A regional housing authority fits out and renovates several thousand flats a year and can't find enough plasterers and painters. It wants a self-driving robot that sprays filler and paint on indoor walls, including corners and window reveals, while other trades work nearby. The authority buys by open tender and lends the machines to its contractors, so every target must be checkable at delivery and its own depot must be able to repair the machine.

The robot goes from flat to flat through ordinary doors and by site hoist. It follows a wall without turning between strips. It works in plaster dust, paint mist and rinse water at 5 to 35 °C. Filler and paint are water-borne. The depot owns 48 V chargers and tools with a standard robot face.

The maker is a machine builder with a sheet-metal and machining shop. It has no stamping presses, and its largest machine vise opens 150 mm.

| Need | Target or limit |
|---|---|
| Volume | 120 a year |
| Price | at most €90,000 each |
| Doorway, clear | 900 x 2,000 mm |
| Length in the hoist | at most 1,200 mm |
| Mass with full tank | at most 750 kg |
| Wall sprayed | 0.3 to 2.8 m above the floor |
| Material on board | 60 l, 900 N |
| Load at the tool face | 6 kg, ISO 9409-1-50-4-M6 |
| Supply | 48 V, 2,000 W for 4 h |
| Travel | at least 0.4 m/s, also sideways |
| Floor | 3° slope; one wheel 5 mm high |
| Hand gaps at moving parts | ISO 13854 |

## Design

**From a 900 mm door to a 2.8 m wall**

I start from three load cases: 750 kg on a 3° floor, the tool load at full stretch, and a stop with the arm out sideways.

A gun on a plain vertical slide would paint flat walls cheaply, but it can't turn into a reveal. I choose a six-axis arm. Its links measure 560 and 570 mm. Wrist and gun add 217 mm. From a shoulder fixed midway, at 1,550 mm, the wrist would still have to rise or drop 1,033 of the links' 1,130 mm. That leaves at most 458 mm towards the wall, and the machine's own front takes over half of it. So the arm rides on a lift with 488 mm of travel, which also draws each strip straight. A second lift stage would reach higher than anyone asks.

The body is 700 wide, 980 long and 1,780 high. The rear tower holds lift, tank and controls. A low box in front holds most of the power electronics, and the arm works above it. The 75 kg battery lies low between the wheels, where its weight helps against tipping.

**Wheels that go sideways**

Two driven wheels with castors would have to back off and turn between strips. Four steered, driven wheels just turn 90°. At worst one wheel carries half the limit mass, 750 x 9.81 / 2 = 3,680 N. Turning it on the spot takes about 3,680 x 0.8 x 0.015 = 44 N m. The steering gives 50 N m through a 25:1 gearbox and an 80:20 gear pair. The fork leg carries the same load 59 mm off the wheel's middle. At its lead hole that makes 3,680 x 59 / (106 x 10² / 6) = 123 MPa from weight alone, about a third of S355's yield. Side loads, the hole's notch and fatigue have to be worked out before release.

The slope asks 750 x 9.81 x sin 3° = 385 N. Four wheel drives of 57 N m on a 100 mm radius give 2,280 N.

Four wheels on a rigid chassis would leave one in the air. The front pair therefore hangs on a rocker that swings 0.94° each way. With 230 mm to each wheel, one front wheel can stand 7.5 mm above the other.

**The lift**

About 55 kg hangs on the carriage, or 540 N. A belt would be lighter, but if it broke the arm would fall. I take a 25 x 10 ball screw. The servo's 2.4 N m gives 2.4 x 2π / 0.010 x 0.9, or about 1,350 N. This screw runs back under load, so the motor has a brake. The mast is an aluminium extrusion whose rail seats and screw land are milled in one set-up, with shims to the welded frame behind it.

Bellows close the slot. At its lowest the shelf's underside stays 110 mm above the hood, where ISO 13854 asks 100 for a hand. At its highest the bracket plate stays as far below the slot's end; 82 mm more travel would leave only about 28 there. The bracket plate passes a notch in the hood with 30 mm of room, enough for a finger, and a soft lip covers it.

**Six joints in three sizes**

Six different drives would mean six sets of spares, so one cartridge layout serves in three sizes: strain wave reducer 100:1, frameless motor, brake, and a hollow shaft for the cables. The reducer's crossed roller bearing carries the next link.

| Joint | Needs, N m | Has, N m | Set by |
|---|---|---|---|
| Shoulder | about 205 | 216 | reducer |
| Elbow | about 86 | 108 | reducer |
| Wrist 1 | about 22 | 32 | motor |

The needs are estimates from link masses. The base carries no weight on a level floor and shares the shoulder's drive; wrists 2 and 3 carry less than wrist 1. The shoulder brake holds 5 x 100 = 500 N m. The upper tube, 88 x 5, sees 333,000 / 25,600 = 13 MPa at the reducer's peak, and nominally below 20 at its screw holes.

The vise decides the largest barrel: 149 mm, with a reducer flange of 141. The seven joint castings are sand-cast A356, machined at each opening. Die casting would give thinner walls, but its dies spread over 120 machines a year don't fit the price. Sand casting asks for walls of about 5 mm and rounded cores.

**Paint beside electronics**

An air gun would need a compressor and make more mist. An airless pump at 3 l/min and 200 bar does 0.00005 x 20,000,000 = 1,000 W of work. Whether its losses, the arm, the other drives and the controls fit into the rest of the 2,000 W is still to be added up. The stainless tank holds 60 l with its level 84 mm below the lid, and its floor lies 106 mm above the pump's inlet, so that thick filler runs down to it. The price is a filling sill 1,317 mm high, which is a long lift for a pail. Each machine therefore needs a hand pump, which stands on the floor and fills the tank from a pail; it isn't in the model yet.

Sills 30 mm high and a splash wall make the deck under the tank a drained tray. Moulded cowls cover the rear wheels' openings in it. The pressure hose, arm cable and sensor lead ride to the carriage in an energy chain, parted from the control cabinet by a steel wall. The paint hose follows the arm outside, in four rings, where it can be changed. Every stop opens a return valve and lets the pressure off.

**Making and mending it**

Frame tubes are sawn, drilled in jigs and welded. Skins are 1.5 mm steel, laser-cut and bent where needed, because there is no stamping press. The deck is laser-cut too, and its edges are deburred before anyone fits parts to them. Only the gear cover and the cowl, at 480 and 240 a year, get injection moulds, both simple two-plate tools. Motors, reducers, bearings, pumps, gun, battery and controls are bought.

The chassis is welded first, then takes its wheel modules and battery. The pump, frame and bench-built lift follow, then power units, tank, control plate, skins, arm and head. For service, each rear wheel module drops out downward and the front pair comes out with its rocker, a joint cartridge slides out of its casting, and the battery slides sideways onto a pallet truck once it and one chassis rail are unscrewed.

**Where it stands against the brief**

- Volume: the processes suit 120 a year; capacity is to be tested.
- Price: not costed. Sand castings, shared cartridges, bent sheet and only two injection moulds serve it.
- Doorway: the body meets it, 778 mm over the stop buttons and 1,800 over the camera. The folded arm and its hose are to be tested.
- Length: the body meets it, 1,048 mm from isolator handle to front safety edge. The folded arm is to be tested.
- Mass: to be weighed. I design for 500 kg dry, but the parts add up to about 552; with 92 kg of filler that is 644, and about 669 with the larger battery asked for below.
- Wall: the nozzle reaches 1,458 + 170 + 560 + 570 + 125 + 92 = 2,975 mm. At 2,800 mm the wrist rises 955 of the links' 1,130 mm, which leaves up to 604 mm towards the wall. With the lift down and the upper arm 40° below level, the wrist comes to 210 mm. Both ends are to be tested with the hose on, and how deep the head gets into corners and reveals must be drawn out.
- Material: met, 60 l. The 900 N puts 450 x 25 / (200 x 3² / 6) = 38 MPa into each tank hanger, against some 200 for its steel.
- Tool load: the face is met. The 6 kg is to be tested, since the shoulder has only 5% in hand.
- Supply: missed, but for a new battery that is run flat, 48 x 173 / 2,000 = 4.15 h. It will miss 4 h once the battery has lost 4%. To last 4 h when worn to 80%, with a tenth in hand for cold, it must grow to 230 Ah: 48 x 230 x 0.8 / 2,000 = 4.4 h. That adds some 25 kg and, for five 54 mm cells abreast, about 40 mm to the bay, whose front wall then runs into the deck's cable hole. How hole, walls and doors move, and whether the walls clear the rocker's pins and the turning wheel drives, has to be worked out. The model below still has the 173 Ah battery, and that holds up its release. The end-of-charge voltage and plug of the depot's 48 V chargers are to be asked of the buyer.
- Travel: met, 0.5 m/s in any direction.
- Floor: the 5 mm is met. On the slope, braking at 1.0 m/s² adds up to 1.5 m/s² against an estimated tipping limit of 2.3, to be tested. A ramp of 1.5 m/s² would make that 2.0, too close among people. The scanners allow 125 mm for braking, and the brakes close after 0.7 s, since the ramp from full speed takes 0.5 s.
- Hand gaps: met between shelf and hood, 110 mm, and at the slot's upper end, 1,690 - 1,580 = 110 mm, of which the end buffers may give 10. The gaps between the arm's links, and between arm and tower, are to be tested.
- Other trades nearby: not shown. The scanners look out low down, and their field must be checked against the arm's reach.

Some weak spots stay open. Mats, bellows and foam keep dust out but give no sealed rating, so dust, mist and rinse water have to be tried on the machine, and the cabinet's heat at 35 °C calculated. Nothing retracts the hose, so the controller must keep the arm from winding it up.  The arm plug's nut has no flats for a spanner.

design.py (build123d, millimetres) builds the pieces and their assembly, and ends with product, the parts list, where each made piece names the folder of its shop programs. Its other words: bodies: what moves as one, the first standing still; joins: how the copies of a body hold; joints: a tree, each at 0 in the pose drawn; stops: copies that meet at the end of a range; couples: gears, screws, belts and cables; rolls: how it runs on the floor; cables: drawn only; order: each copy with the way it comes from, and how far; show: about six seconds of the product at work; along: threaded on before the wire is fixed; slings: cloth or cord fast to two bodies; carries: the load of its use; yearly: how many are made in a year; spec: the ratings, loads, sizes and flows of such a product; drives: what moves each axis; tools: tool points with their payload. Part 1 of 6:

FILE: design.py
"""Wall finishing robot: four steered wheels, a lift in the tower, a six-axis arm and an airless spray head."""

import math
from collections import defaultdict
from contextlib import contextmanager
from functools import cache
from types import SimpleNamespace as Sizes

from build123d import *


# Body. +y is forward, +x the robot's right, and the rear wall lies at y = 0.
WIDTH, LENGTH, HEIGHT, TOWER = 700, 980, 1780, 610
HALF = WIDTH / 2
DECK_Z, BOX_Z = 330, 850
SKIN, CORNER, SEAM = 1.5, 14, 0.5
REAR_WRAP, FRONT_WRAP = 28, 40  # how far the panels reach round the corners
SKIRT, SKIRT_Z, LEDGE_Z, LEDGE, LEDGE_GAP, NOSE, CUT_CORNER = SKIN, 62, 302, 14, 220, 10, 20
BAY = 146  # half the battery bay's opening
SONAR_Z, SONAR_Y, EDGE_Z = 218, 48, 80

# Chassis
DECK_T, BULKHEAD_T, FLOOR_T, FLOOR_Z = 10, 6, 6, 68
UNDER_DECK = DECK_Z - DECK_T
BULKHEAD_Y, BULKHEAD_HALF, KEEL_Z = 152, 305, 58  # the bulkheads reach below the skirt: forks and jacks lift the robot by them
SILL = Sizes(w=25, h=12, length=832)
RAIL_LUG = Sizes(x=(308, 346), w=16, t=12)
CORNER_POST_X, POST_BRACKET = 240, Sizes(y=(40, 85), z=235)
SCANNER = Sizes(x=307, y=32.5, d=80, body=52, window=20, shelf=5, relief=45)  # they hang at two opposite corners and look out under the skirt, each along one end and one side
BATTERY = Sizes(x=620, y=260, z=236, ear=22)  # 15 cells of 174 x 41 x 207 in three rows; with a chassis rail lifted out, it slides past the open door's hinges onto a pallet truck
SLIDE = Sizes(t=5, foot=50, guide=8, h=20, play=1, screws=(-200, 0, 200))

# Wheel modules
TRACK, WHEELBASE, WHEEL_D, WHEEL_W, RIM_D = 460, 620, 200, 60, 170
PLATE_T, PLATE_W, PLATE_BOLTS, PAD_W, PAD_H = 12, 176, (60, 60), 30, 20
SLEW = Sizes(bore=55, od=120, width=15, rollers=85, inner_pcd=65, outer_pcd=105, screws=8, recess=2)
MODULE, GEAR_TEETH, PINION_TEETH, GEAR_W, BACKLASH = 2, 80, 20, 16, 0.1
GEAR_CENTRES, GEAR_BOSS = MODULE * (GEAR_TEETH + PINION_TEETH) / 2, Sizes(d=84, h=5, pilot=48)
PLATE_TOP = UNDER_DECK - PAD_H
PLATE_Z = PLATE_TOP - PLATE_T
SLEW_Z = PLATE_Z + SLEW.recess - SLEW.width
GEAR_Z = SLEW_Z - 3 - GEAR_W
FORK_Z = GEAR_Z - GEAR_BOSS.h
FORK_T, FORK_W, FORK_X, FORK_BEND, LEAD_BORE, LEAD_Z = 10, 126, 54, 15, 40, 212
PIN_R, PIN_D, STEER_STOP = 70, 8, 140  # the gear's pin trips the home switch, and meets a pin of the plate either way
HOME, HUB_WEB, HUB_PCD, DRIVE_PCD, STEER_PCD = Pos(-PIN_R, 0, 0), 12, 50, 105, 52
ROCKER = Sizes(l=610, w=180, t=15, bar=40, pin=16, pin_l=25, bush=18, lug_w=90, lug_t=20, lug_bolts=30)  # carries the two front modules
ROCKER_SWING = round(math.degrees(math.asin((PAD_H - ROCKER.t) / (ROCKER.l / 2))), 2)  # until an end meets the deck: one wheel may stand 7 high or low

# Frame
POST, POST_WALL, RAIL_W, RAIL_H, BAR, BAR_WALL = 40, 3, 40, 30, 30, 2.5
RING_Z = (DECK_Z + RAIL_H / 2, 837, HEIGHT - SKIN - RAIL_H / 2)
RING_X, RING_Y = HALF - SKIN - RAIL_W, TOWER / 2 - SKIN - RAIL_W  # inner faces of the rails, from the tower's middle
SIDE_SCREWS, END_SCREWS, ROOF_SCREWS = (-220, 0, 220), (-240, -90, 90, 240), (-150, 150)
SIDE_BOLTS, END_BOLTS = (-170, 170), (-200, 200)
BEARER_Y, UPRIGHT_X, BOX_X = (100, 454), -55, 285
TOP_BEARER_Z = RING_Z[2] - RAIL_H
BOX_RAIL_Z, BOX_POST_Y = BOX_Z - SKIN - BAR / 2, LENGTH - SKIN - BAR / 2
HOOD_SCREWS, FACE_SCREWS = (660, 900), (580, 790)
FRONT_RAIL_END, FRONT_STUB_END, STUB_SCREW = -50, 246, 260
RIVET_HOLE, RIVET_SINK, RIVET_THREAD = 7, 8, (-4.3, -9.8)  # for M5 rivet nuts, set flush
FRAME_HOLE = 6.5  # in the skins, with play for the welded frame

DISH, BEVEL = 10, 12  # the rear hatch, the pump door and the service panel are shallow pans
# Doors: the wall, from and to along it, bottom and top, the side of the hinges, and how far the door is dished
DOORS = {
    "Control door": Sizes(wall="left", u=(-273, 273), z=(858, 1688), hinge=-1, rise=0, latch_z=1272),
    "Pump door": Sizes(wall="right", u=(11, 283), z=(376, 818), hinge=-1, rise=DISH, latch_z=585),
    "Filling door": Sizes(wall="rear", u=(-32, 318), z=(1305, 1690), hinge=1, rise=0, latch_z=1530),
    "Rear hatch": Sizes(wall="rear", u=(-318, 318), z=(376, 826), hinge=-1, rise=DISH, latch_z=595),
    "Box door": Sizes(wall="box", u=(-155, 153), z=(342, 535), hinge=1, rise=0, latch_z=438.5),
    "Battery door": Sizes(wall="base", u=(-158, 158), z=(64, 302), hinge=1, rise=0, latch_z=183, inset=48),
}
FOAM, SEAL_T, LAP = 4, 2.7, 12  # each seal is soft EPDM foam, which takes 20 kPa to squeeze by this third
HATCH_LAP, RIM_IN, RIM_T = 16, 11, 3
JAMB, JAMB_Z = 25, 825  # the flange that stiffens the control door's jamb
DOOR_R, LATCH_IN, CAM_T, SQUARE = 12, 40, 5, 8
PIVOT_OUT, PIVOT_DEEP, HINGE_T, NECK_W, LUG_W, LUG_L, HINGE_IN, DOOR_SWING = 11, 9, 10, 8, 15, 28, 45, 95  # concealed hinges
for door in DOORS.values():
    door.lap, door.inset = HATCH_LAP if door.rise else LAP, getattr(door, "inset", HINGE_IN)
BLUE_PANEL, SERVICE_PANEL = Sizes(u=(-273, 273), z=(858, 1688), lap=32, margin=16), Sizes(u=(-273, 273), z=(378, 818), lap=32, margin=22)
HEADER_Z, LIGHT_Z, LIGHT_L = (1692, 1776), 1738, 510
SCREEN_Z, BUTTON_Z, BUTTON_PITCH, STOP_Z, PULL = 1478, 1343, 50, 705, (125, 1606)
VENT, SWITCH_X, SWITCH_Z = (-120, 592), (55, 125), 597
VENT_X, VENT_Z, VENT_PITCH, VENT_D, VENT_COLUMNS, VENT_ROWS = -178, 1275, (30, 26), 10, 6, 17
FILTER_MAT = Sizes(w=220, h=460, t=10)
FRONT_Z, FRONT_HALF, NOSE_HALF, NOSE_SCREW_X = (336, 550, 822), 332, 275, 220
ANTENNA, CAMERA = ((-300, 100), (-300, 535)), (10, 1740)

# Lift
LIFT_X, SLOT_W, SLOT_Z, SHELF_Z, LIFT_RANGE = 135, 210, (700, 1690), 1410, (-440, 48)  # the shelf stays 110 above the hood, and the bracket plate 110 below the slot's end: a hand's gap by ISO 13854
SHEAR_GAP, WIPER_T = 30, 2  # the hood keeps this far from the bracket plate, and a soft lip closes the gap
CARRIAGE_Z, CARRIAGE_H, CARRIAGE_W, CARRIAGE_T = 1384, 295, 196, 15
BRACKET_W, BRACKET_T, SHELF_L, GUSSET_L, GUSSET_T, FOLDS = 204, 10, 235, 80, 8, 28
MAST = Sizes(w=200, d=85, channel=92, floor=12, wall=6, y=470, foot=12, top=1745, shoulder=3, land=90, skim=1)
GUIDE = Sizes(x=73, z=1229, length=940, pitch=60, count=16, height=30, blocks=105, body=50.5, runner=77.5)
SCREW_Y, SCREW_Z, LEAD, RISER_T, MOTOR_Z, MOTOR_PLATE_T = 61, (780, 1610), 10, 15, 662, 20
NUT_BLOCK = Sizes(w=76, h=40, back=47, pcd=51, angles=(0, 45, 135, 180, 225, 315))
BUFFER = Sizes(x=24, y=24, h=25, block=(88, 40, 25))  # two at each end stand in line with the travel and meet the nut block
OVERRUN = 15  # the limit switches see a guide block this far before the buffers are met
LIMIT_Z = [round(CARRIAGE_Z + end + s * (GUIDE.blocks + GUIDE.body / 2 - OVERRUN)) for s, end in zip((-1, 1), LIFT_RANGE)]
HOSE_EXIT, LEAD_EXIT, LEAD_WAY = (62, 1426), (-72, 1438), Sizes(z=(1414, 1449), deep=9, corner=8.5)
CHAIN = Sizes(d=43, r=75, x=-20, y=535, fixed_z=1140, moving_z=1315, bend_z=1040)  # the energy chain hangs beside the mast; its bend travels half as far as the carriage
CHAIN_END = Sizes(axis=45, w=82, l=30, foot=6, screws=34)
CHAIN_ARM = Sizes(t=5, reach=110, step=10, top=95, screws=((64, 25), (64, 80), (102, 52)), clips={8: 0, 5: -25}, clip_z=83)  # from the chain's moving end
LOOP = Sizes(t=5, below=35, above=20)  # the angle under the chain's fixed end
PAINT_PIPE = Sizes(d=10, wall=1.5, r=20, drop=45, y=CHAIN.y - 8, clamp_x=100)  # rigid, from the chain across the left rail to the carriage's elbow
PARTITION = Sizes(z=(853, 1747), screws=(930, 1220, 1640), bush_z=1420)  # parts the chain's shaft from the control cabinet

# Arm
ARM_Y, FOOT_H, FOOT_D, FOOT_PCD, UPPER_ARM, FOREARM, GAP = 755, 71, 168, 146, 560, 570, 1
POSE = Sizes(base=17, shoulder=11, elbow=51, wrist_1=78, wrist_2=-101, wrist_3=-9)
UPPER_TUBE, FORE_TUBE, SOCKET_DEPTH, SOCKET_LEDGE = 88, 76, 30, 4
TUBE_WALL = {UPPER_TUBE: 5, FORE_TUBE: 4}  # one diameter of its screws
UPPER_CLAMPS, FORE_CLAMPS, HOSE_D, HOSE_OFF = (136, 390), (210, 400), 28, {88: 108, 76: 72}
CLAMP_W, CLAMP_WALL, UPPER_ROLL, FORE_ROLL = 22, 7, 0, -130
# reducer: largest average and repeated peak torque. motor: torque, phase current and rpm at 48 V. hold: the brake's torque. poles: those of the output's magnet ring
# overlap: how far the motor reaches over the reducer's input hub, which leaves room for the bus plugs under the cap. pilot: how far the rotor shaft does
JOINT = {
    32: Sizes(barrel=149, wall=4.5, length=178, axis=98, cap=14, collar=142, can=122, can_flange=6, ring=20, spigot=132, flange=17, web=8, pocket=102, radial=(5, 16, 10),
              od=141, ft=11, pcd=132, body=115, depth=32.5, seat=25, long=65.5, bore=36, shaft=44, out=97, out_pcd=72, m=5, in_d=54, in_pcd=45, in_m=4, flange_screw=25, out_screw=14,
              stator=115, stack=25, turns=6.5, overlap=0, pilot=2, gap=87, rotor=72, slots=24, journal=60, bearing=(78, 10), brake=(116, 92, 16), post_pcd=104, post=21, tube=32, tube_bearing=(35, 44, 5), nut=36, wire=2.2, board=116,
              grams=(3060, 900, 400, 920, 367, 110, 520), reducer=(216, 333), motor=(4.3, 15.2, 1300), hold=5, cable=6, poles=12),
    25: Sizes(barrel=122, wall=5, length=139, axis=75, cap=16, collar=116, can=95, can_flange=5, ring=17, spigot=108, flange=15, web=7, pocket=82, radial=(4, 12, 8),
              od=115, ft=9, pcd=102, body=90, depth=27.5, seat=21, long=55.5, bore=29, shaft=35, out=76, out_pcd=57, m=4, in_d=42, in_pcd=35.5, in_m=3, flange_screw=22, out_screw=12,
              stator=85, stack=23, turns=5.5, overlap=0, pilot=2, gap=63, rotor=51, slots=18, journal=50, bearing=(65, 7), brake=(92, 72, 13), post_pcd=82, post=18, tube=25, tube_bearing=(30, 37, 4), nut=30, wire=1.9, board=92,
              grams=(1428, 420, 160, 464, 191, 52, 270), reducer=(108, 157), motor=(2.4, 10.5, 1600), hold=2.5, cable=5, poles=12),
    17: Sizes(barrel=92, wall=4.5, length=116, axis=66, cap=14, collar=85, can=68, can_flange=4, ring=14, spigot=78, flange=13, web=6, pocket=58, radial=(3, 10, 8),
              od=84, ft=7, pcd=74, body=64, depth=28.5, seat=20, long=56.5, bore=19, shaft=24, out=54, out_pcd=40, m=3, in_d=32, in_pcd=25.5, in_m=3, flange_screw=16, out_screw=10,
              stator=60, stack=10, turns=4.5, overlap=7, pilot=6, gap=44, rotor=36, slots=18, journal=35, bearing=(44, 5), brake=(67, 50, 11), post_pcd=59, post=16, tube=16, tube_bearing=(20, 27, 4), nut=19, wire=1.5, board=67,
              grams=(680, 200, 120, 140, 48, 15, 110), reducer=(39, 54), motor=(0.5, 5.5, 4000), hold=0.8, cable=3.5, poles=8),
}
RATIO, EFFICIENCY, TOP_SPEED = 100, 0.65, 180
MOTOR_POLES, MAGNET_W = 20, 3  # of each motor and its magnet ring, and that ring's least width
for j in JOINT.values():
    torque, amps, rpm = j.motor
    j.rating = min(j.reducer[0], int(torque * RATIO * EFFICIENCY)), j.reducer[1], min(TOP_SPEED, 6 * rpm // RATIO)
    j.peak_amps = round(amps * j.reducer[1] / (torque * RATIO * EFFICIENCY))
    j.ring_z = -j.seat - j.can_flange
    j.input_z = 1 - j.long
    j.stack_z = j.input_z + j.overlap - 1 - j.turns - j.stack
    j.wall_z = j.stack_z - j.turns - 5
    j.back_z = j.wall_z - j.bearing[1] - 4
    j.magnet_z = j.back_z - j.brake[2] - 4
    j.motor_ring, j.output_ring = (j.in_d, max(j.journal, j.in_d + 2 * MAGNET_W)), (j.tube - 2, j.tube + 5)
    j.shaft_z = j.magnet_z + 2
    j.board_z = j.back_z - 3 - j.post
    j.cap_bore = j.barrel - 2 * j.wall + 1.5
CAP_SPIGOT, CAP_SCREWS, MOTOR_LEAD, WIRE_PITCH, BOARD_T = 9, (60, 180, 300), 90, 6, 1.6
# Castings: the joint size, and the branch's outline as (distance from the barrel's axis, radius), its socket and its screws
HOUSING = {
    "Shoulder housing": Sizes(size=32, outline=((0, 73), (96, 73)), socket=132, deep=16, screws=(5, 16, 10), blend=4),
    "Upper arm housing": Sizes(size=32, outline=((0, 72), (40, 71), (72, 66), (98, 56), (114, 50.5), (124, 49.5)), socket=UPPER_TUBE, deep=SOCKET_DEPTH, screws=(5, 14, 8), blend=8, heads=52),
    "Elbow housing": Sizes(size=25, outline=((0, 58), (30, 56.5), (60, 52), (82, 49.5), (92, 49.5)), socket=UPPER_TUBE, deep=SOCKET_DEPTH, screws=(5, 12, 8), blend=8),
    "Forearm elbow": Sizes(size=None, outline=((0, 50), (30, 49), (58, 45.5), (80, 43), (90, 43)), socket=FORE_TUBE, deep=SOCKET_DEPTH, screws=(4, 10, 8), blend=8),
    "Forearm housing": Sizes(size=17, outline=((0, 43), (80, 43)), socket=FORE_TUBE, deep=SOCKET_DEPTH, screws=(4, 10, 8), blend=5),
    "Wrist housing": Sizes(size=17, outline=((0, 44), (58, 44)), socket=78, deep=12, screws=(3, 10, 8), blend=4),
}
CORE_ROUND = 4
ELBOW = Sizes(barrel=118, wall=5, axis=66, length=127, nose=28, crown=400)
for h in HOUSING.values():
    h.joint = JOINT[h.size] if h.size else ELBOW
    h.face, h.mouth = h.outline[-1]
    h.heads = getattr(h, "heads", h.mouth)  # the radius on which the screws' heads lie

# Spray head, about the tool flange: x runs up the head, z is the way it sprays
TOOL_FACE, ISO_PCD, ISO_RECESS = 24, 50, 31.5  # ISO 9409-1-50-4-M6
HEAD = Sizes(x=(-26, 164), w=124, d=115, bevel=16, plate=10, sheet=2)
GUN_X, PIPE_Z, PIPE_END, RANGER_X = 92, 50, -240, 130
SADDLE = Sizes(x=-15.5, t=15, feet=50, arch=(41, 36), top=46, pipe=16, screws=14, cap=13)  # clamps the gun's pipe where it leaves the head
SHUTTER = Sizes(y=28, d=25, h=20, screws=9, shaft=4, blade=28, lift=2, swing=60)  # covers the range sensor's window but while it measures
NOSE_SEAL, PIPE_SLOT, PIPE_SEAL_T, WINDOW = Sizes(bore=21.5, d=46, t=8), 26, 5, Sizes(d=26, t=1.5)

# Spray equipment and electrics
HOPPER = Sizes(x=110, y=sum(BEARER_Y) / 2, z=520, w=330, l=304, h=740, t=2, slope=110, floor=4, hanger=80, hanger_t=3)  # 60 l, 84 below the lid
CHUTE = Sizes(w=272, slope=32, top=1340, lap=6, flare=(14, 48), spout=12, notch=22, foot=25, screws=80, screw_z=1215)  # from over the filling door's sill, across its whole width, into the hopper
COWL = Sizes(x=(-78, 142), w=100, h=40, wall=2.5, ear=3, draft=2, screws=(0, 105), grommet=24, seal=4)  # over the deck's openings at each rear module
COLLAR, FLOOR_DRAIN = Sizes(d=42.4, wall=3.2, h=30), (0, 280)
STAND = Sizes(x=(245, 308, 346), z=420, l=164, t=5, screws=(70, 200))  # holds the manifold in the pump door's opening
SPLASH = Sizes(y=592, h=190, foot=22)  # parts the wet bay in the tower from the power gear in the front box
PUMP = Sizes(at=(-160, 430), feet=(70, 110), mount=20)
BACKPLATE = Sizes(w=384, z=(865, 1705), t=2.5, screws=(895, 1285, 1675))
STOP_BOARD = Sizes(w=120, h=80, holes=(55, 35), at=(95, 1250), post=8)
STOP_PLUGS = {name: (-45 + 18 * (k % 6), 30 - 60 * (k // 6)) for k, name in enumerate(
    ("supply", "door stop", "left stop", "right stop", "contactor 1", "contactor 2", "release", "wheel 1", "wheel 2", "wheel 3", "wheel 4"))} | {"controller": (-30, 0)}
# Boxed units: width, length, height, grams, finish, and what is bought
UNITS = {
    "Wheel servo drive": (60, 150, 120, 1100, "dark grey paint", "dual-axis servo drive 48 V 2 x 30 A peak, 24 V logic supply, safe stop 1, brake outputs with release input"),
    "Lift servo drive": (60, 150, 110, 950, "dark grey paint", "servo drive 48 V 60 A peak, 24 V logic supply, safe stop 1, brake output"),
    "Pump drive": (80, 150, 120, 1500, "dark grey paint", "brushless motor drive 48 V 50 A, 24 V logic supply, safe torque off, pressure input"),
    "Contactor": (60, 60, 72, 450, "black plastic", "DC contactor 150 A, coil 24 V 2 W, with mirror contact"),
    "Main fuse": (40, 80, 38, 130, "black plastic", "fuse holder with fuse 125 A 80 V DC"),
    "Control fuse": (30, 70, 34, 60, "black plastic", "fuse holder with fuses 15 A and 3 A 80 V DC"),
    "Precharge unit": (40, 70, 30, 120, "aluminium", "precharge relay, coil 24 V, with resistor 22 ohm 50 W"),
    "Bus bar block": (50, 150, 42, 520, "grey plastic", "two-pole distribution block 160 A with branch fuses"),
    "Computer": (150, 140, 62, 2100, "dark grey paint", "fanless computer 24 V 40 W with inertial unit and dual-band radio"),
    "Arm controller": (300, 180, 110, 5200, "light grey paint", "six-axis arm controller 48 V 16 A, 24 V logic supply, with safe standstill, soft-start arm output and brake chopper"),
    "Safety controller": (130, 90, 75, 600, "#e0b818 plastic", "safety controller 24 V 6 W, PL e, with test pulses, OSSD and 8k2 edge inputs, monitored reset, feedback loop, delayed outputs and safe fieldbus"),
    "Network switch": (120, 60, 44, 380, "dark grey paint", "industrial Ethernet switch 24 V 4 W, 8 ports with passive power over Ethernet"),
    "IO block": (130, 70, 50, 320, "grey plastic", "fieldbus I/O block 24 V, 16 inputs, 16 outputs 2 A"),
    "Converter": (130, 100, 52, 900, "aluminium", "DC converter 48 V to 24 V 350 W with eight fused outputs"),
}
# x and y on the deck, or across and up on the backplate
ON_DECK = {"Wheel servo drive": ((-220, 650, 90), (-35, 650, 90), (-190, 915, 90), (205, 915, 90)), "Pump drive": ((160, 660, 90),), "Contactor": ((-215, 720, 0), (-110, 720, 0)),
           "Main fuse": ((215, 730, 90),), "Control fuse": ((100, 730, 90),), "Precharge unit": ((-62, 820, 0),), "Bus bar block": ((0, 790, 0),)}
ON_BACKPLATE = {"Arm controller": ((0, 1560, 0),), "Computer": ((-70, 1270, 0),), "Network switch": ((85, 1390, 0),), "Safety controller": ((-80, 1405, 0),), "IO block": ((80, 1120, 0),),
                "Converter": ((-80, 1090, 0),), "Lift servo drive": ((0, 950, 90),)}
MANIFOLD, DECK_GROMMET, END_GROMMET = Pos(275, 440, STAND.z) * Rot(0, 0, -90), (285, 672), (-95, 66)

# Screws: pitch, clearance hole, and the heads of ISO 4762 and ISO 7380
PITCH = {3: 0.5, 4: 0.7, 5: 0.8, 6: 1, 8: 1.25, 10: 1.5, 12: 1.75}
CLEAR = {3: 3.4, 4: 4.5, 5: 5.5, 6: 6.6, 8: 9, 10: 11}
CAP_HEAD = {3: 5.5, 4: 7, 5: 8.5, 6: 10, 8: 13, 10: 16}
BUTTON_HEAD = {3: (5.7, 1.65), 4: (7.6, 2.2), 5: (9.5, 2.75), 6: (10.5, 3.3), 8: (14, 4.4)}
KEY = {3: 2.5, 4: 3, 5: 4, 6: 5, 8: 6, 10: 8}
SUNK = 2.24  # head of ISO 10642, in diameters

CUT = Mode.SUBTRACT
ABOVE, BELOW = (Align.CENTER, Align.CENTER, Align.MIN), (Align.CENTER, Align.CENTER, Align.MAX)
FLIP = Rot(180, 0, 0)
UP, DOWN, FORWARD, BACK, RIGHT, LEFT = (0, 0, 1), (0, 0, -1), (0, 1, 0), (0, -1, 0), (1, 0, 0), (-1, 0, 0)


# ---------------------------------------------------------------- features

def facing(at, way, x=None):
    """A place whose z points that way. On upright faces its y is up."""
    way = Vector(way)
    return Plane(origin=at, z_dir=way, x_dir=x or (Vector(UP).cross(way) if abs(way.Z) < 0.9 else RIGHT)).location


def circle_of(pcd, count, z=0, start=0):
    return [Rot(0, 0, start + k * 360 / count) * Pos(pcd / 2, 0, z) for k in range(count)]


def radial(d, z, angles):
    """Places round a barrel that look outward: a count, or the angles."""
    angles = [(k + 0.5) * 360 / angles for k in range(angles)] if isinstance(angles, int) else angles
    return [Rot(0, 0, a) * Pos(d / 2, 0, z) * Rot(0, 90, 0) for a in angles]


def corners(x, y, z=0):
    return [Pos(i * x, k * y, z) for i in (-1, 1) for k in (-1, 1)]


def within(frame, places):
    return [frame * p for p in places]


def behind(places, depth):
    """The same holes, entered from the far face."""
    return [p * Pos(0, 0, -depth) * FLIP for p in places]


def raised(places, height):
    return [p * Pos(0, 0, height) for p in places]


def block(x, y, z, mode=Mode.ADD, r=0):
    """A box between limits, with its upright edges rounded."""
    with BuildSketch(Plane.XY.offset(min(z))) as plan:
        with Locations((sum(x) / 2, sum(y) / 2)):
            size = abs(x[1] - x[0]), abs(y[1] - y[0])
            RectangleRounded(*size, r) if r else Rectangle(*size)
    extrude(plan.sketch, amount=abs(z[1] - z[0]), mode=mode)


def about(size, middle=0):
    return middle - size / 2, middle + size / 2


def holes(places, d, depth):
    if places:
        with Locations(*places):
            Cylinder(d / 2, depth, align=BELOW, mode=CUT)


def pegs(places, d, height):
    with Locations(*places):
        Cylinder(d / 2, height, align=ABOVE)


def taps(places, m, depth):
    """Blind tapped holes, drilled two pitches deeper."""
    holes(places, m, depth)
    holes(places, round(m - PITCH[m], 1), depth + 2 * PITCH[m])


def counterbores(places, m, depth, through):
    holes(places, CLEAR[m], through)
    holes(places, CAP_HEAD[m] + 1, depth)


def countersinks(places, m, through, above=0.3):
    with Locations(*raised(places, above)):
        CounterSinkHole(CLEAR[m] / 2, SUNK * m / 2 + above, through + above, 90)


def broken(points):
    """An outline in which a third number chamfers that corner."""
    out = []
    for before, p, after in zip(points[-1:] + points, points, points[1:] + points[:1]):
        here = Vector(*p[:2])
        out += [here + (Vector(*q[:2]) - here).normalized() * p[2] for q in (before, after)] if len(p) > 2 else [here]
    return [(v.X, v.Y) for k, v in enumerate(out) if (v - out[k - 1]).length > 1e-6]


def turned(points, mode=Mode.ADD, at=Location(), rounds=()):
    """Revolves a half section of (radius, z) about z. rounds: (radius, z, fillet)."""
    with BuildSketch() as section:
        Polygon(*broken(list(points)), align=None)
        for r, z, size in rounds:
            fillet(section.vertices().sort_by_distance((r, z, 0))[0], size)
    revolve(at * (Plane.XZ * section.sketch), at.z_axis, mode=mode)


def ring(inner, outer, z0, z1, edge=0, mode=Mode.ADD, at=Location()):
    c = (edge,) if edge else ()
    turned([(inner / 2, z0, *(c if inner else ())), (outer / 2, z0, *c), (outer / 2, z1, *c), (inner / 2, z1, *(c if inner else ()))], mode, at)


def prism(points, z0, z1, plane=Plane.XY, mode=Mode.ADD, rounds=()):
    with BuildSketch() as outline:
        Polygon(*broken(list(points)), align=None)
        for x, y, size in rounds:
            fillet(outline.vertices().sort_by_distance((x, y, 0))[0], size)
    extrude(plane.offset(z0) * outline.sketch, amount=z1 - z0, dir=plane.z_dir, mode=mode)


def folded(points, t, r, span, plane=Plane.XZ):
    """Bent sheet. The points follow one face and the metal lies to their left; r is the inner radius, or one for each bend."""
    line = [Vector(*p) for p in points]
    ways = [(b - a).normalized() for a, b in zip(line, line[1:])]
    sides = [Vector(-w.Y, w.X) for w in ways]
    other = [p + (a + b) * (t / (1 + a.dot(b))) for p, a, b in zip(line, sides[:1] + sides, sides + sides[-1:])]
    rounds = []
    for k in range(1, len(line) - 1):
        inner, left = r[k - 1] if isinstance(r, tuple) else r, ways[k - 1].cross(ways[k]).Z > 0
        rounds += [(line[k].X, line[k].Y, inner + t * left), (other[k].X, other[k].Y, inner + t * (not left))]
    sense = sum(plane.z_dir)
    prism([(p.X, p.Y) for p in line + other[::-1]], *sorted(sense * s for s in span), plane, rounds=rounds)


def thread(places, m, depth, pitch=None, male=False):
    """Threads of a bought piece, from each place inward."""
    return [{"male": male, "d": m, "pitch": pitch or PITCH[m], "from": list(p.position), "to": list((p * Pos(0, 0, -depth)).position)} for p in places]


# ---------------------------------------------------------------- standard parts

@cache
def make_screw(standard, m, length):
    with BuildPart() as screw:
        tip = [(0, -length), (m / 2, -length, 0.12 * m)]
        if standard == "ISO4762":
            top, key = m, KEY[m]
            turned([*tip, (m / 2, 0), (CAP_HEAD[m] / 2, 0), (CAP_HEAD[m] / 2, m, m / 10), (0, m)])
        elif standard == "ISO7380":
            (d, top), key = BUTTON_HEAD[m], 0.62 * m
            turned([*tip, (m / 2, 0), (d / 2, 0), (d / 2, 0.15 * top), (0.42 * d, 0.55 * top), (0.24 * d, top), (0, top)])
        else:
            top, key = 0, 0.62 * m
            turned([*tip, (m / 2, m * (1 - SUNK) / 2), (SUNK * m / 2, 0), (0, 0)])
        with BuildSketch(Plane.XY.offset(top)):
            RegularPolygon(key / 2, 6, major_radius=False)
        extrude(amount=-0.4 * m, mode=CUT)
    return screw.part


def hexagon(flats, z0, z1):
    with BuildSketch(Plane.XY.offset(z0)) as outline:
        RegularPolygon(flats / 2, 6, major_radius=False)
    extrude(outline.sketch, amount=z1 - z0)


@cache
def make_nut(m, flats, height, collar=0):
    """collar: the height of a nylon insert's crown."""
    with BuildPart() as nut:
        hexagon(flats, 0, height)
        if collar:
            ring(0, 0.9 * flats, height, height + collar)
        Hole(m / 2)
    return nut.part


@cache
def make_ring(inner, outer, height, edge=0):
    """Washers, dowels, magnet rings and other plain rings."""
    with BuildPart() as part:
        ring(inner, outer, 0, height, edge)
    return part.part


@cache
def make_cable_bush(hole, length):
    r, bore = hole / 2, hole / 2 - (1 if hole < 20 else 2)
    with BuildPart() as bush:
        turned([(bore, -length), (r, -length, 0.4), (r, 0), (r + 2, 0), (r + 2, 1.5, 0.5), (bore, 1.5, 0.5)])
    return bush.part


def lead_sleeve(place, hole):
    """The moulded sleeve in which a bought unit's lead passes through the panel behind it."""
    ring(hole - 3, hole - 0.2, -6, 0, at=place)


CLINCH = {3: (4.2, 6.3, 1.5), 4: (5.4, 7.9, 2), 5: (6.4, 8.7, 2)}  # hole, body and height


@cache
def make_clinch_nut(m):
    hole, body, height = CLINCH[m]
    with BuildPart() as nut:
        turned([(m / 2, -0.9), (hole / 2, -0.9), (hole / 2, 0), (body / 2, 0), (body / 2, height), (m / 2, height)])
    return nut.part


BLIND_NUT = Sizes(h=7.5, thread=6)


@cache
def make_blind_nut():
    """A clinch nut with a closed end, which keeps the paint out of the thread."""
    hole, body, _ = CLINCH[5]
    with BuildPart() as nut:
        turned([(2.5, -0.9), (hole / 2, -0.9), (hole / 2, 0), (body / 2, 0), (body / 2, BLIND_NUT.h, 1), (0, BLIND_NUT.h), (0, BLIND_NUT.thread), (2.5, BLIND_NUT.thread)])
    return nut.part


@cache
def make_grommet(hole, length, *leads):
    """A rubber plug that grips each lead, given as (diameter, x)."""
    with BuildPart() as grommet:
        turned([(0, -length), (hole / 2, -length, 0.5), (hole / 2, 0), (hole / 2 + 3, 0), (hole / 2 + 3, 2, 1), (0, 2)])
        for d, x in leads:
            holes([Pos(x, 0, 2)], d, length + 2)
    return grommet.part


BUNDLE = Sizes(d=26, axis=18)


@cache
def make_harness_clamp():
    """The bundle runs along y."""
    with BuildPart() as clamp:
        block(about(30), about(40), (0, 4), r=4)
        ring(BUNDLE.d, BUNDLE.d + 5, *about(14), at=facing((0, 0, BUNDLE.axis), FORWARD))
    return clamp.part


@cache
def make_rivet_nut():
    """As set: its head lies flush, and its neck has folded to a collar behind the wall."""
    r, head, (start, end) = RIVET_HOLE / 2, RIVET_SINK / 2, RIVET_THREAD
    with BuildPart() as nut:
        turned([(2.8, 0), (head, 0), (r, r - head), (r, -BAR_WALL), (4.7, -BAR_WALL), (4.7, start, 0.5), (r, start), (r, end, 0.4), (2.5, end), (2.5, start), (2.8, start)])
    return nut.part


GLAND_H = 27


def make_cable_gland():
    """M20 x 1.5; its insert grips two cables."""
    with BuildPart() as gland:
        turned([(0, -8), (10, -8, 0.8), (10, 0), (10.6, 0), (10.6, 20), (12, 20), (9, GLAND_H), (0, GLAND_H)])
        hexagon(25, 0, 6.5)
        hexagon(25, 11, 20)
        Hole(7.3)
    return gland.part


P_CLIP = {8: 12.5, 5: 11.5}  # from the cable to the screw
P_CLIP_T = 2.3


@cache
def make_p_clip(d):
    """The cable runs along y."""
    with BuildPart() as clip:
        loop = facing((0, 0, d / 2 + P_CLIP_T), FORWARD)
        block((0, P_CLIP[d] + 6), about(12), (0, 1.6))
        ring(d, d + 2 * P_CLIP_T, *about(14), at=loop)
        holes([Pos(P_CLIP[d], 0, 1.6)], 5.3, 1.6)
    return clip.part


@cache
def make_standoff(length):
    with BuildPart() as post:
        hexagon(5.5, 0, length)
        ring(0, 3, -8, 0)
        holes([Pos(0, 0, length)], 3, 6)
    return post.part


# ---------------------------------------------------------------- tubes of chassis and frame

SKIRT_END_SCREWS = (115, 260)
CORNER_POST_L, CORNER_POST_Y = LEDGE_Z - 3 - FLOOR_Z, SKIRT - NOSE + BAR / 2
CORNER_POST_Z = FLOOR_Z + CORNER_POST_L / 2
POST_L = HEIGHT - SKIN - DECK_Z
UPRIGHT_L = TOP_BEARER_Z - RING_Z[1] - BAR
UPRIGHT_Z = (TOP_BEARER_Z + RING_Z[1]) / 2
BOX_RAIL_L = LENGTH - TOWER - BAR
BOX_RAIL_Y = TOWER - SKIN + BOX_RAIL_L / 2
BOX_POST_L = BOX_Z - SKIN - DECK_Z - BAR
BOX_POST_Z = DECK_Z + BAR + BOX_POST_L / 2
FRONT_RAIL_X, FRONT_STUB_X = (FRONT_RAIL_END - RING_X) / 2, (FRONT_STUB_END + RING_X) / 2
MAST_BOLTS = (LIFT_X - 25, LIFT_X + 25)
HANGER_BOLTS = (HOPPER.x - HOPPER.hanger, HOPPER.x + HOPPER.hanger)


def tube_sizes(length, w=BAR, h=BAR, wall=BAR_WALL, side=(), top=(), bolts=(), across=()):
    """Steel tube along x. side and top take rivet nuts (-y, +z); the screws of bolts and across go in through the near wall and bear on the far one."""
    on_side, on_top = lambda row: [facing((x, -w / 2, 0), BACK) for x in row], lambda row: [Pos(x, 0, h / 2) for x in row]
    return Sizes(length=length, w=w, h=h, wall=wall, side=on_side(side), top=on_top(top), bolts=on_top(bolts), across=on_side(across))


TUBES = {
    "Corner post": tube_sizes(CORNER_POST_L, side=[z - CORNER_POST_Z for z in SKIRT_END_SCREWS]),
    "Bumper rail": tube_sizes(2 * CORNER_POST_X - BAR),
    "Tower post": tube_sizes(POST_L, POST, POST, POST_WALL),
    "Side sill": tube_sizes(2 * RING_Y, RAIL_W, side=SIDE_SCREWS, top=STAND.screws, bolts=SIDE_BOLTS),
    "Side rail": tube_sizes(2 * RING_Y, RAIL_W, side=SIDE_SCREWS, top=ROOF_SCREWS),
    "Rear sill": tube_sizes(2 * RING_X, RAIL_W, side=END_SCREWS, bolts=END_BOLTS),
    "End rail": tube_sizes(2 * RING_X, RAIL_W, side=END_SCREWS, top=ROOF_SCREWS),
    "Front rail": tube_sizes(RING_X + FRONT_RAIL_END, RAIL_W, side=[FRONT_RAIL_X - x for x in END_SCREWS[:2]]),
    "Front stub": tube_sizes(RING_X - FRONT_STUB_END, RAIL_W, side=[FRONT_STUB_X - STUB_SCREW]),
    "Middle bearer": tube_sizes(2 * RING_X, top=HANGER_BOLTS, across=MAST_BOLTS),
    "Top bearer": tube_sizes(2 * RING_X + RAIL_W, across=MAST_BOLTS),
    "Upright": tube_sizes(UPRIGHT_L, side=[z - UPRIGHT_Z for z in BACKPLATE.screws], top=[z - UPRIGHT_Z for z in PARTITION.screws]),
    "Box rail": tube_sizes(BOX_RAIL_L, top=[y - BOX_RAIL_Y for y in HOOD_SCREWS]),
    "Box post": tube_sizes(BOX_POST_L, side=[z - BOX_POST_Z for z in FACE_SCREWS]),
    "Box sill": tube_sizes(2 * BOX_X + BAR, side=about(2 * NOSE_SCREW_X), bolts=END_BOLTS),
}


def tube(name):
    t = TUBES[name]
    with BuildPart() as part:
        with BuildSketch(Plane.YZ):
            RectangleRounded(t.w, t.h, t.wall + 1)
            RectangleRounded(t.w - 2 * t.wall, t.h - 2 * t.wall, 1, mode=CUT)
        extrude(amount=t.length / 2, both=True)
        if t.side or t.top:
            with Locations(*t.side, *t.top):
                CounterSinkHole(RIVET_HOLE / 2, RIVET_SINK / 2, t.wall, 90)
        for places, depth in ((t.bolts, t.h), (t.across, t.w)):
            holes(places, CLEAR[8], depth)
            holes(places, 18, t.wall)
    return part.part


@cache
def make_corner_post():
    return tube("Corner post")


@cache
def make_bumper_rail():
    return tube("Bumper rail")


@cache
def make_tower_post():
    return tube("Tower post")


@cache
def make_side_sill():
    return tube("Side sill")


@cache
def make_side_rail():
    return tube("Side rail")


def make_rear_sill():
    return tube("Rear sill")


@cache
def make_end_rail():
    return tube("End rail")


def make_front_rail():
    return tube("Front rail")


def make_front_stub():
    return tube("Front stub")


@cache
def make_middle_bearer():
    return tube("Middle bearer")


@cache
def make_top_bearer():
    return tube("Top bearer")


@cache
def make_upright():
    return tube("Upright")


@cache
def make_box_rail():
    return tube("Box rail")


@cache
def make_box_post():
    return tube("Box post")


def make_box_sill():
    return tube("Box sill")


SHAFT_X = CHAIN.x - 2 * CHAIN.r - CHAIN_END.axis
CHAIN_END_SCREWS = [Pos(x, 0, 0) for x in about(2 * CHAIN_END.screws)]


def make_loop_bracket():
    """An angle, welded to a tower post. The partition and the chain's fixed end are screwed to its face, at z = 0."""
    reach = SHAFT_X - SKIN - POST + RING_X
    with BuildPart() as bracket:
        folded([(LOOP.above, 0), (-LOOP.below, 0), (-LOOP.below, -reach)], LOOP.t, LOOP.t, about(CHAIN_END.w + 2), Plane.YZ)
        holes(CHAIN_END_SCREWS, 5, LOOP.t)
    return bracket.part


# ---------------------------------------------------------------- chassis

MIDDLE = LENGTH / 2
ENDS = [Pos(0, MIDDLE, 0) * Rot(0, 0, a) * Pos(0, -MIDDLE, 0) for a in (0, 180)]  # the front is the rear, turned round
MODULES = {f"{end} {side}": Pos(i * TRACK / 2, MIDDLE + k * WHEELBASE / 2, 0) * Rot(0, 0, 90 + 90 * i)
           for end, k in (("rear", -1), ("front", 1)) for side, i in (("left", -1), ("right", 1))}
FRAME_BOLTS = [*(Pos(i * (RING_X + RAIL_W / 2), TOWER / 2 + u, DECK_Z) for i in (-1, 1) for u in SIDE_BOLTS),
               *(Pos(x, y, DECK_Z) for x in END_BOLTS for y in (SKIN + RAIL_W / 2, BOX_POST_Y))]
MAST_AT = Pos(LIFT_X, MAST.y, 0)
MAST_FOOT_BOLTS = within(Pos(0, 52.5, DECK_Z + MAST.foot), corners(113, 32.5))
SCANNER_SHELF = Pos(SCANNER.x, SCANNER.y, SKIRT_Z + SCANNER.body)
SCANNER_AT = SCANNER_SHELF * FLIP
SCANNER_SCREWS = [Pos(x, 0, 0) * FLIP for x in (-28, 28)]
SILL_X, SILL_Z, SKIRT_SIDE_SCREWS = HALF - SKIRT - SILL.w / 2, LEDGE_Z - SILL.h / 2, (-400, -200, 200, 400)
RAIL_LUG_Y = BULKHEAD_Y - (BULKHEAD_T + RAIL_LUG.w) / 2
REAR_MODULES = [at for name, at in MODULES.items() if "rear" in name]
COWL_SCREWS = [Pos(x, y, 0) for x in COWL.screws for y in about(COWL.w + 14)]
OUTLET, OUTLET_PITCH = 26.4, 1.814  # G3/4
FRONT_AXLE = Pos(0, MIDDLE + WHEELBASE / 2, 0)
LUG_Y = ROCKER.w / 2 + 1.2  # the bush's flange, and 0.2 of end play
LUG_SCREWS = within(FRONT_AXLE, corners(ROCKER.lug_bolts, LUG_Y + ROCKER.lug_t / 2, DECK_Z))
EARTH_STUD, SPLASH_SCREWS = Pos(-30, 110, DECK_Z), [Pos(x, SPLASH.y - 12, DECK_Z) for x in (-260, -20, 260)]
PUMP_FEET = within(Pos(*PUMP.at, DECK_Z), corners(*PUMP.feet))
MANIFOLD_SCREWS = [Pos(x, 0, 6) for x in (-72, 72)]
BATTERY_SCREWS = corners(BATTERY.x / 2 + BATTERY.ear / 2 + 1, 95, 4)
SLIDE_SCREWS = [Pos(x, BATTERY.y / 2 - SLIDE.foot / 2, SLIDE.t - 0.5) for x in SLIDE.screws]
SLIDES = [Rot(0, 0, a) for a in (0, 180)]
UNIT_EAR = 2


def unit_screws(name):
    w, length = UNITS[name][:2]
    return [Pos(0, s * (length / 2 + 7), UNIT_EAR) if length > w else Pos(s * (w / 2 + 7), 0, UNIT_EAR) for s in (-1, 1)]


def unit_places(table, z):
    return {name: [Pos(x, y, z) * Rot(0, 0, a) for x, y, a in spots] for name, spots in table.items()}


def unit_taps(table, z):
    return [at * p * Pos(0, 0, -UNIT_EAR) for name, places in unit_places(table, z).items() for at in places for p in unit_screws(name)]


def module_ways(at, t, home):
    """Where a module's leads and its steering motor pass through a plate above it."""
    holes([at], 60, t)
    holes([at * HOME], home, t)
    motor = (at * Pos(GEAR_CENTRES, 0, 0)).position
    block(about(68, motor.X), about(90, motor.Y), (-t, 0), CUT, 8)


def make_deck():
    """Its top lies at z = 0."""
    x, top = HALF - SKIRT, Pos(0, 0, -DECK_Z)
    with BuildPart() as deck:
        prism([(-x, 0, 12), (x, 0, 12), (x, LENGTH, 12), (-x, LENGTH, 12)], -DECK_T, 0)
        for name, at in MODULES.items():
            module_ways(at, DECK_T, 11 if "rear" in name else 22)
            holes(within(at, corners(*PLATE_BOLTS)) if "rear" in name else [], CLEAR[10], DECK_T)
        countersinks(within(top, LUG_SCREWS), 10, DECK_T)
        holes([Pos(*DECK_GROMMET, 0), *(end * Pos(*END_GROMMET, 0) for end in ENDS)], 36, DECK_T)
        holes(within(top, raised(within(MAST_AT, MAST_FOOT_BOLTS), -MAST.foot)), 10, DECK_T)
        holes(within(top, FRAME_BOLTS + PUMP_FEET), 8, DECK_T)
        holes([Pos(*FLOOR_DRAIN, 0)], OUTLET, DECK_T)
        holes([top * EARTH_STUD], 6, DECK_T)
        holes(unit_taps(ON_DECK, 0) + within(top, SPLASH_SCREWS) + [at * p for at in REAR_MODULES for p in COWL_SCREWS], 4, DECK_T)
    return deck.part


@cache
def make_bulkhead():
    """y is the height above the floor. Its two ears carry the chassis rails."""
    with BuildPart() as wall:
        block(about(2 * BULKHEAD_HALF), (KEEL_Z, UNDER_DECK), about(BULKHEAD_T))
        block(about(2 * SILL_X - SILL.w), (LEDGE_Z - 30, LEDGE_Z), about(BULKHEAD_T))
        block(about(2 * RAIL_LUG.x[1]), (LEDGE_Z - 30, LEDGE_Z - SILL.h), about(BULKHEAD_T))
        for x in (-200, 0, 200):
            block(about(140, x), (126, 266), about(BULKHEAD_T), CUT, 30)
    return wall.part


@cache
def make_chassis_rail():
    """Flat bar along x. Unscrewed, it comes out between skirt and deck and frees the battery."""
    with BuildPart() as rail:
        block(about(SILL.length), about(SILL.w), about(SILL.h))
        taps([facing((x, -SILL.w / 2, 0), BACK) for x in SKIRT_SIDE_SCREWS], 5, 16)
        holes([Pos(x, 0, SILL.h / 2) for x in about(2 * RAIL_LUG_Y)], 6, SILL.h)
    return rail.part


@cache
def make_rail_lug():
    """Flat bar beside a bulkhead's ear; the rail lies on z = 0."""
    with BuildPart() as lug:
        block([x - SILL_X for x in RAIL_LUG.x], about(RAIL_LUG.w), (-RAIL_LUG.t, 0))
        Hole(CLEAR[6] / 2)
    return lug.part


def make_cable_collar():
    """Keeps what is spilt on the deck out of the cables' hole."""
    return make_ring(COLLAR.d - 2 * COLLAR.wall, COLLAR.d, COLLAR.h)


def make_floor_drain():
    """Screwed into the deck from below, until its end at z = 0 lies just under the top."""
    with BuildPart() as tail:
        turned([(0, -50), (12.5, -50), *[p for k in range(4) for p in ((13.25, 6 * k - 44), (12.5, 6 * k - 44))], (12.5, -13), (OUTLET / 2, -13), (OUTLET / 2, 0, 0.5), (0, 0)])
        hexagon(32, -21, -13)
        Hole(10)
    return tail.part


COWL_LEADS = ((9, 0), (3, -8))


def cowl_tub(less, mode):
    """Stands on z = 0, with draft and a rounded top."""
    with BuildSketch() as outline:
        with Locations((sum(COWL.x) / 2, 0)):
            RectangleRounded(COWL.x[1] - COWL.x[0] - 2 * less, COWL.w - 2 * less, 10 - less)
    with BuildPart(mode=Mode.PRIVATE) as tub:
        extrude(outline.sketch, amount=COWL.h - less, taper=COWL.draft)
        fillet(tub.faces().sort_by(Axis.Z)[-1].edges(), 3.5 - less)
    add(tub.part, mode=mode)

def cowl_room(mode):
    cowl_tub(COWL.wall, mode)
    block(about(62, GEAR_CENTRES), about(62), (COWL.h - COWL.wall, COWL.h), mode, 9)
    ring(0, COWL.grommet, COWL.h - COWL.wall, COWL.h, mode=mode)


@cache
def make_module_cowl():
    """Bedded in sealant on the deck, about the steering axis. The steering motor slides out of it downward with its module."""
    with BuildPart() as cowl:
        cowl_tub(0, Mode.ADD)
        for x in COWL.screws:
            block(about(16, x), about(COWL.w + 28), (0, COWL.ear), r=5)
        cowl_room(CUT)
        holes(raised(COWL_SCREWS, COWL.ear), CLEAR[4], COWL.ear)
    return cowl.part


@cache
def make_cowl_seal():
    """Closed-cell EPDM, which grips the steering motor."""
    with BuildPart() as seal:
        block(about(74), about(84), (0, COWL.seal), r=12)
        block(about(57), about(57), (0, COWL.seal), CUT, 6.5)
    return seal.part


@cache
def make_post_bracket():
    """Hangs a corner post from the deck."""
    (near, far), post, top = POST_BRACKET.y, CORNER_POST_Y + BAR / 2, FLOOR_Z + CORNER_POST_L
    with BuildPart() as bracket:
        prism([(post, POST_BRACKET.z), (far, POST_BRACKET.z), (far, UNDER_DECK), (near, UNDER_DECK), (near, top), (post, top)], *about(DECK_T), rounds=[(far, POST_BRACKET.z, 6), (near, top, 6)])
    return bracket.part


@cache
def make_scanner_shelf():
    """The scanner hangs under it. One corner is cut back for the wheel's drive."""
    root, edge = CORNER_POST_X + BAR / 2 - SCANNER.x, SCANNER.d / 2 - 2
    with BuildPart() as shelf:
        prism([(root, -edge), (edge, -edge), (edge, edge), (root, edge, SCANNER.relief)], 0, SCANNER.shelf, rounds=[(edge, s * edge, 25) for s in (-1, 1)])
        holes([Pos(0, 0, SCANNER.shelf)], 28, SCANNER.shelf)
        holes(SCANNER_SCREWS, CLEAR[5], SCANNER.shelf)
    return shelf.part


@cache
def make_module_pad():
    """Flat bar along x, between the deck and a rear module."""
    with BuildPart() as pad:
        block(about(2 * PLATE_BOLTS[0] + PAD_W), about(PAD_W), about(PAD_H))
        holes([Pos(x, 0, PAD_H / 2) for x in about(2 * PLATE_BOLTS[0])], CLEAR[10], PAD_H)
    return pad.part


ROCKER_MODULES = [FRONT_AXLE.inverse() * at for name, at in MODULES.items() if "front" in name]
ROCKER_BAR_SCREWS = [Pos(0, y, 0) for y in (-50, 0, 50)]
ROCKER_PIVOTS = [facing((0, s * ROCKER.w / 2, 0), (0, s, 0)) for s in (-1, 1)]


def make_rocker():
    """Its top lies at z = 0."""
    with BuildPart() as rocker:
        block(about(ROCKER.l), about(ROCKER.w), (-ROCKER.t, 0), r=10)
        for at in ROCKER_MODULES:
            holes([at], 60, ROCKER.t)
            block(about(30, (at * HOME).position.X), about(24), (-ROCKER.t, 0), CUT, 8)
            block(about(68, (at * Pos(GEAR_CENTRES, 0, 0)).position.X), about(90), (-ROCKER.t, 0), CUT, 8)
            countersinks(within(at, corners(*PLATE_BOLTS)), 10, ROCKER.t)
        countersinks(ROCKER_BAR_SCREWS, 10, ROCKER.t)
    return rocker.part


def make_rocker_bar():
    """Square bar on the pivot's axis, which runs along y."""
    with BuildPart() as bar:
        block(about(ROCKER.bar), about(ROCKER.w), about(ROCKER.bar))
        taps(raised(ROCKER_BAR_SCREWS, ROCKER.bar / 2), 10, 18)
        taps(ROCKER_PIVOTS, 12, 22)
    return bar.part


LUG_H = PAD_H + ROCKER.bar / 2


@cache
def make_rocker_lug():
    """The pivot is the origin, and the deck lies on its +y edge."""
    x, low = ROCKER.lug_w / 2, -ROCKER.bar / 2 - 4
    with BuildPart() as lug:
        prism([(-x, LUG_H), (-x, LUG_H - 28), (-18, low), (18, low), (x, LUG_H - 28), (x, LUG_H)], 0, ROCKER.lug_t, rounds=[(s * 18, low, 12) for s in (-1, 1)])
        holes([Pos(0, 0, ROCKER.lug_t)], ROCKER.bush, ROCKER.lug_t)  # H7
        taps([facing((s * ROCKER.lug_bolts, LUG_H, ROCKER.lug_t / 2), FORWARD) for s in (-1, 1)], 10, 17)
    return lug.part


@cache
def make_rocker_bush():
    bore, r = ROCKER.pin / 2 + 0.02, ROCKER.bush / 2 + 0.01
    with BuildPart() as bush:
        turned([(bore, -1, 0.3), (12, -1), (12, 0), (r, 0), (r, 16, 0.4), (bore, 16)])
    return bush.part


@cache
def make_rocker_pin():
    """ISO 7379"""
    r, top = ROCKER.pin / 2, ROCKER.pin_l + 11
    with BuildPart() as pin:
        turned([(0, -18), (6, -18, 1), (6, 0), (r, 0), (r, ROCKER.pin_l), (12, ROCKER.pin_l), (12, top, 1), (0, top)])
        with BuildSketch(Plane.XY.offset(top)):
            RegularPolygon(4, 6, major_radius=False)
        extrude(amount=-6, mode=CUT)
    return pin.part


def make_battery_floor():
    with BuildPart() as floor:
        block(about(2 * BULKHEAD_HALF), about(2 * BULKHEAD_Y - BULKHEAD_T), (-FLOOR_T, 0))
        block(about(WIDTH), about(2 * BAY - 2 * SEAM), (-FLOOR_T, 0), r=2)  # sills of the two doors
        holes(raised(BATTERY_SCREWS, -4), 6, FLOOR_T)
        holes([at * p * Pos(0, 0, -p.position.Z) for at in SLIDES for p in SLIDE_SCREWS], 5, FLOOR_T)
    return floor.part


def slide_section():
    """The battery stands on the foot and runs along the guide."""
    edge = BATTERY.y / 2 + SLIDE.play
    return broken([(edge - SLIDE.foot, 0), (edge + SLIDE.guide, 0), (edge + SLIDE.guide, SLIDE.h), (edge, SLIDE.h, 2), (edge, SLIDE.t), (edge - SLIDE.foot, SLIDE.t)])


@cache
def make_battery_slide():
    with BuildPart() as slide:
        prism(slide_section(), *about(BATTERY.x + 2 * BATTERY.ear), Plane.YZ)
        countersinks(SLIDE_SCREWS, 5, SLIDE.t, 0.5)
        holes([p * Pos(0, 0, SLIDE.t - 4) for p in BATTERY_SCREWS if p.position.Y > 0], CLEAR[6], SLIDE.t)
    return slide.part


BATTERY_PLUG = (BATTERY.x / 2, -30, 150)


def make_battery():
    with BuildPart() as pack:
        block(about(BATTERY.x), about(BATTERY.y), (0, BATTERY.z), r=8)
        block(about(BATTERY.x + 2 * BATTERY.ear), about(BATTERY.y - 40), (0, 4))
        holes(BATTERY_SCREWS, CLEAR[6], 4)
        block((BATTERY.x / 2, BATTERY.x / 2 + 22), about(56, BATTERY_PLUG[1]), (BATTERY_PLUG[2] - 50, BATTERY_PLUG[2]))  # power and charging socket
        for s in (-1, 1):
            block((s * BATTERY.x / 2, s * (BATTERY.x / 2 + 20)), about(110), (50, 62))  # handles
    return pack.part


@cache
def make_laser_scanner():
    r, top = SCANNER.d / 2, SCANNER.body + SCANNER.window
    with BuildPart() as scanner:
        ring(0, SCANNER.d, 0, SCANNER.body, 2)
        turned([(0, SCANNER.body), (r - 17, SCANNER.body), (r - 15, top), (0, top)])  # window
        holes(SCANNER_SCREWS, 5, 8)
    return scanner.part


# ---------------------------------------------------------------- wheel module: origin on the floor under the steering axis, +x inboard

SLEW_OUTER = behind(circle_of(SLEW.outer_pcd, SLEW.screws, SLEW.width, 22.5), SLEW.width)
SLEW_INNER = behind(circle_of(SLEW.inner_pcd, SLEW.screws, 0, 22.5), 0)
STEER_SCREWS = behind(circle_of(STEER_PCD, 4, 0, 45), 0)
AXLE = facing((0, 0, WHEEL_D / 2), RIGHT)
DRIVE_SCREWS = circle_of(DRIVE_PCD, 6, FORK_X)
FORK_LEAD = facing((FORK_X + FORK_T, 0, LEAD_Z), RIGHT)
HOME_Z = PLATE_Z + 21  # set by its thread, 1 above the gear's pin
STOP_PINS = [Rot(0, 0, s * (STEER_STOP + 2 * math.degrees(math.asin(PIN_D / 2 / PIN_R)))) * HOME for s in (-1, 1)]
COVER = Sizes(radii=(84.5, 32), wall=2.5, ear=3, draft=1, round=1.5, screws=[Pos(x, s * y, 0) * FLIP for x, y in ((-74, 70), (110, 42)) for s in (-1, 1)])
HUB_FACE = HUB_WEB - WHEEL_W / 2
HUB_SCREWS = behind(circle_of(HUB_PCD, 6, HUB_FACE), 0)
PINION_Z, PINION_W, PINION_HUB, STEER_SHAFT = GEAR_Z + 0.5, 17, 11, 14
KEY_W, KEY_L, KEY_Z, KEY_OUT, KEYWAY = 5, 20, PINION_Z + 4, 2, STEER_SHAFT / 2 + 2.3


@cache
def make_module_plate():
    with BuildPart() as plate:
        block((-PLATE_W / 2, GEAR_CENTRES + 38), about(PLATE_W), (0, PLATE_T), r=10)
        top = Pos(0, 0, PLATE_T)
        holes([top], SLEW.rollers + 7, PLATE_T)
        turned([(0, 0), (SLEW.od / 2 + 0.52, 0), (SLEW.od / 2 + 0.02, 0.5), (SLEW.od / 2 + 0.02, SLEW.recess), (0, SLEW.recess)], CUT)  # centres the slewing ring
        holes(circle_of(SLEW.outer_pcd, SLEW.screws, PLATE_T, 22.5), 5, PLATE_T)
        holes(corners(*PLATE_BOLTS, PLATE_T), 10, PLATE_T)
        holes([top * Pos(GEAR_CENTRES, 0, 0)], 40, PLATE_T)  # pilot of the gearbox, H7
        holes(within(Pos(GEAR_CENTRES, 0, 0), circle_of(STEER_PCD, 4, PLATE_T, 45)), CLEAR[5], PLATE_T)
        holes([top * HOME], 8, PLATE_T)
        holes(within(top, STOP_PINS), PIN_D, PLATE_T)  # H7
        holes(COVER.screws, 4, PLATE_T)
    return plate.part


COVER_DEPTH = PLATE_Z - GEAR_Z + 1.5


def round_both_gears(grow, depth, mode):
    """Hangs down from z = 0, with draft and a rounded floor."""
    ends = [(x, r + grow) for x, r in zip((0, GEAR_CENTRES), COVER.radii)]
    slant = math.acos((COVER.radii[0] - COVER.radii[1]) / GEAR_CENTRES)
    large, small = ((x + r * math.cos(slant), r * math.sin(slant)) for x, r in ends)
    with BuildSketch() as outline:
        with BuildLine():
            for (x, y), tip in ((large, -ends[0][1]), (small, sum(ends[1]))):
                ThreePointArc((x, y), (tip, 0), (x, -y))
            for s in (-1, 1):
                Line((large[0], s * large[1]), (small[0], s * small[1]))
        make_face()
    with BuildPart(mode=Mode.PRIVATE) as tub:
        extrude(outline.sketch, amount=depth, dir=DOWN, taper=COVER.draft)
        fillet(tub.faces().sort_by(Axis.Z)[0].edges(), COVER.round + grow)
    add(tub.part, mode=mode)
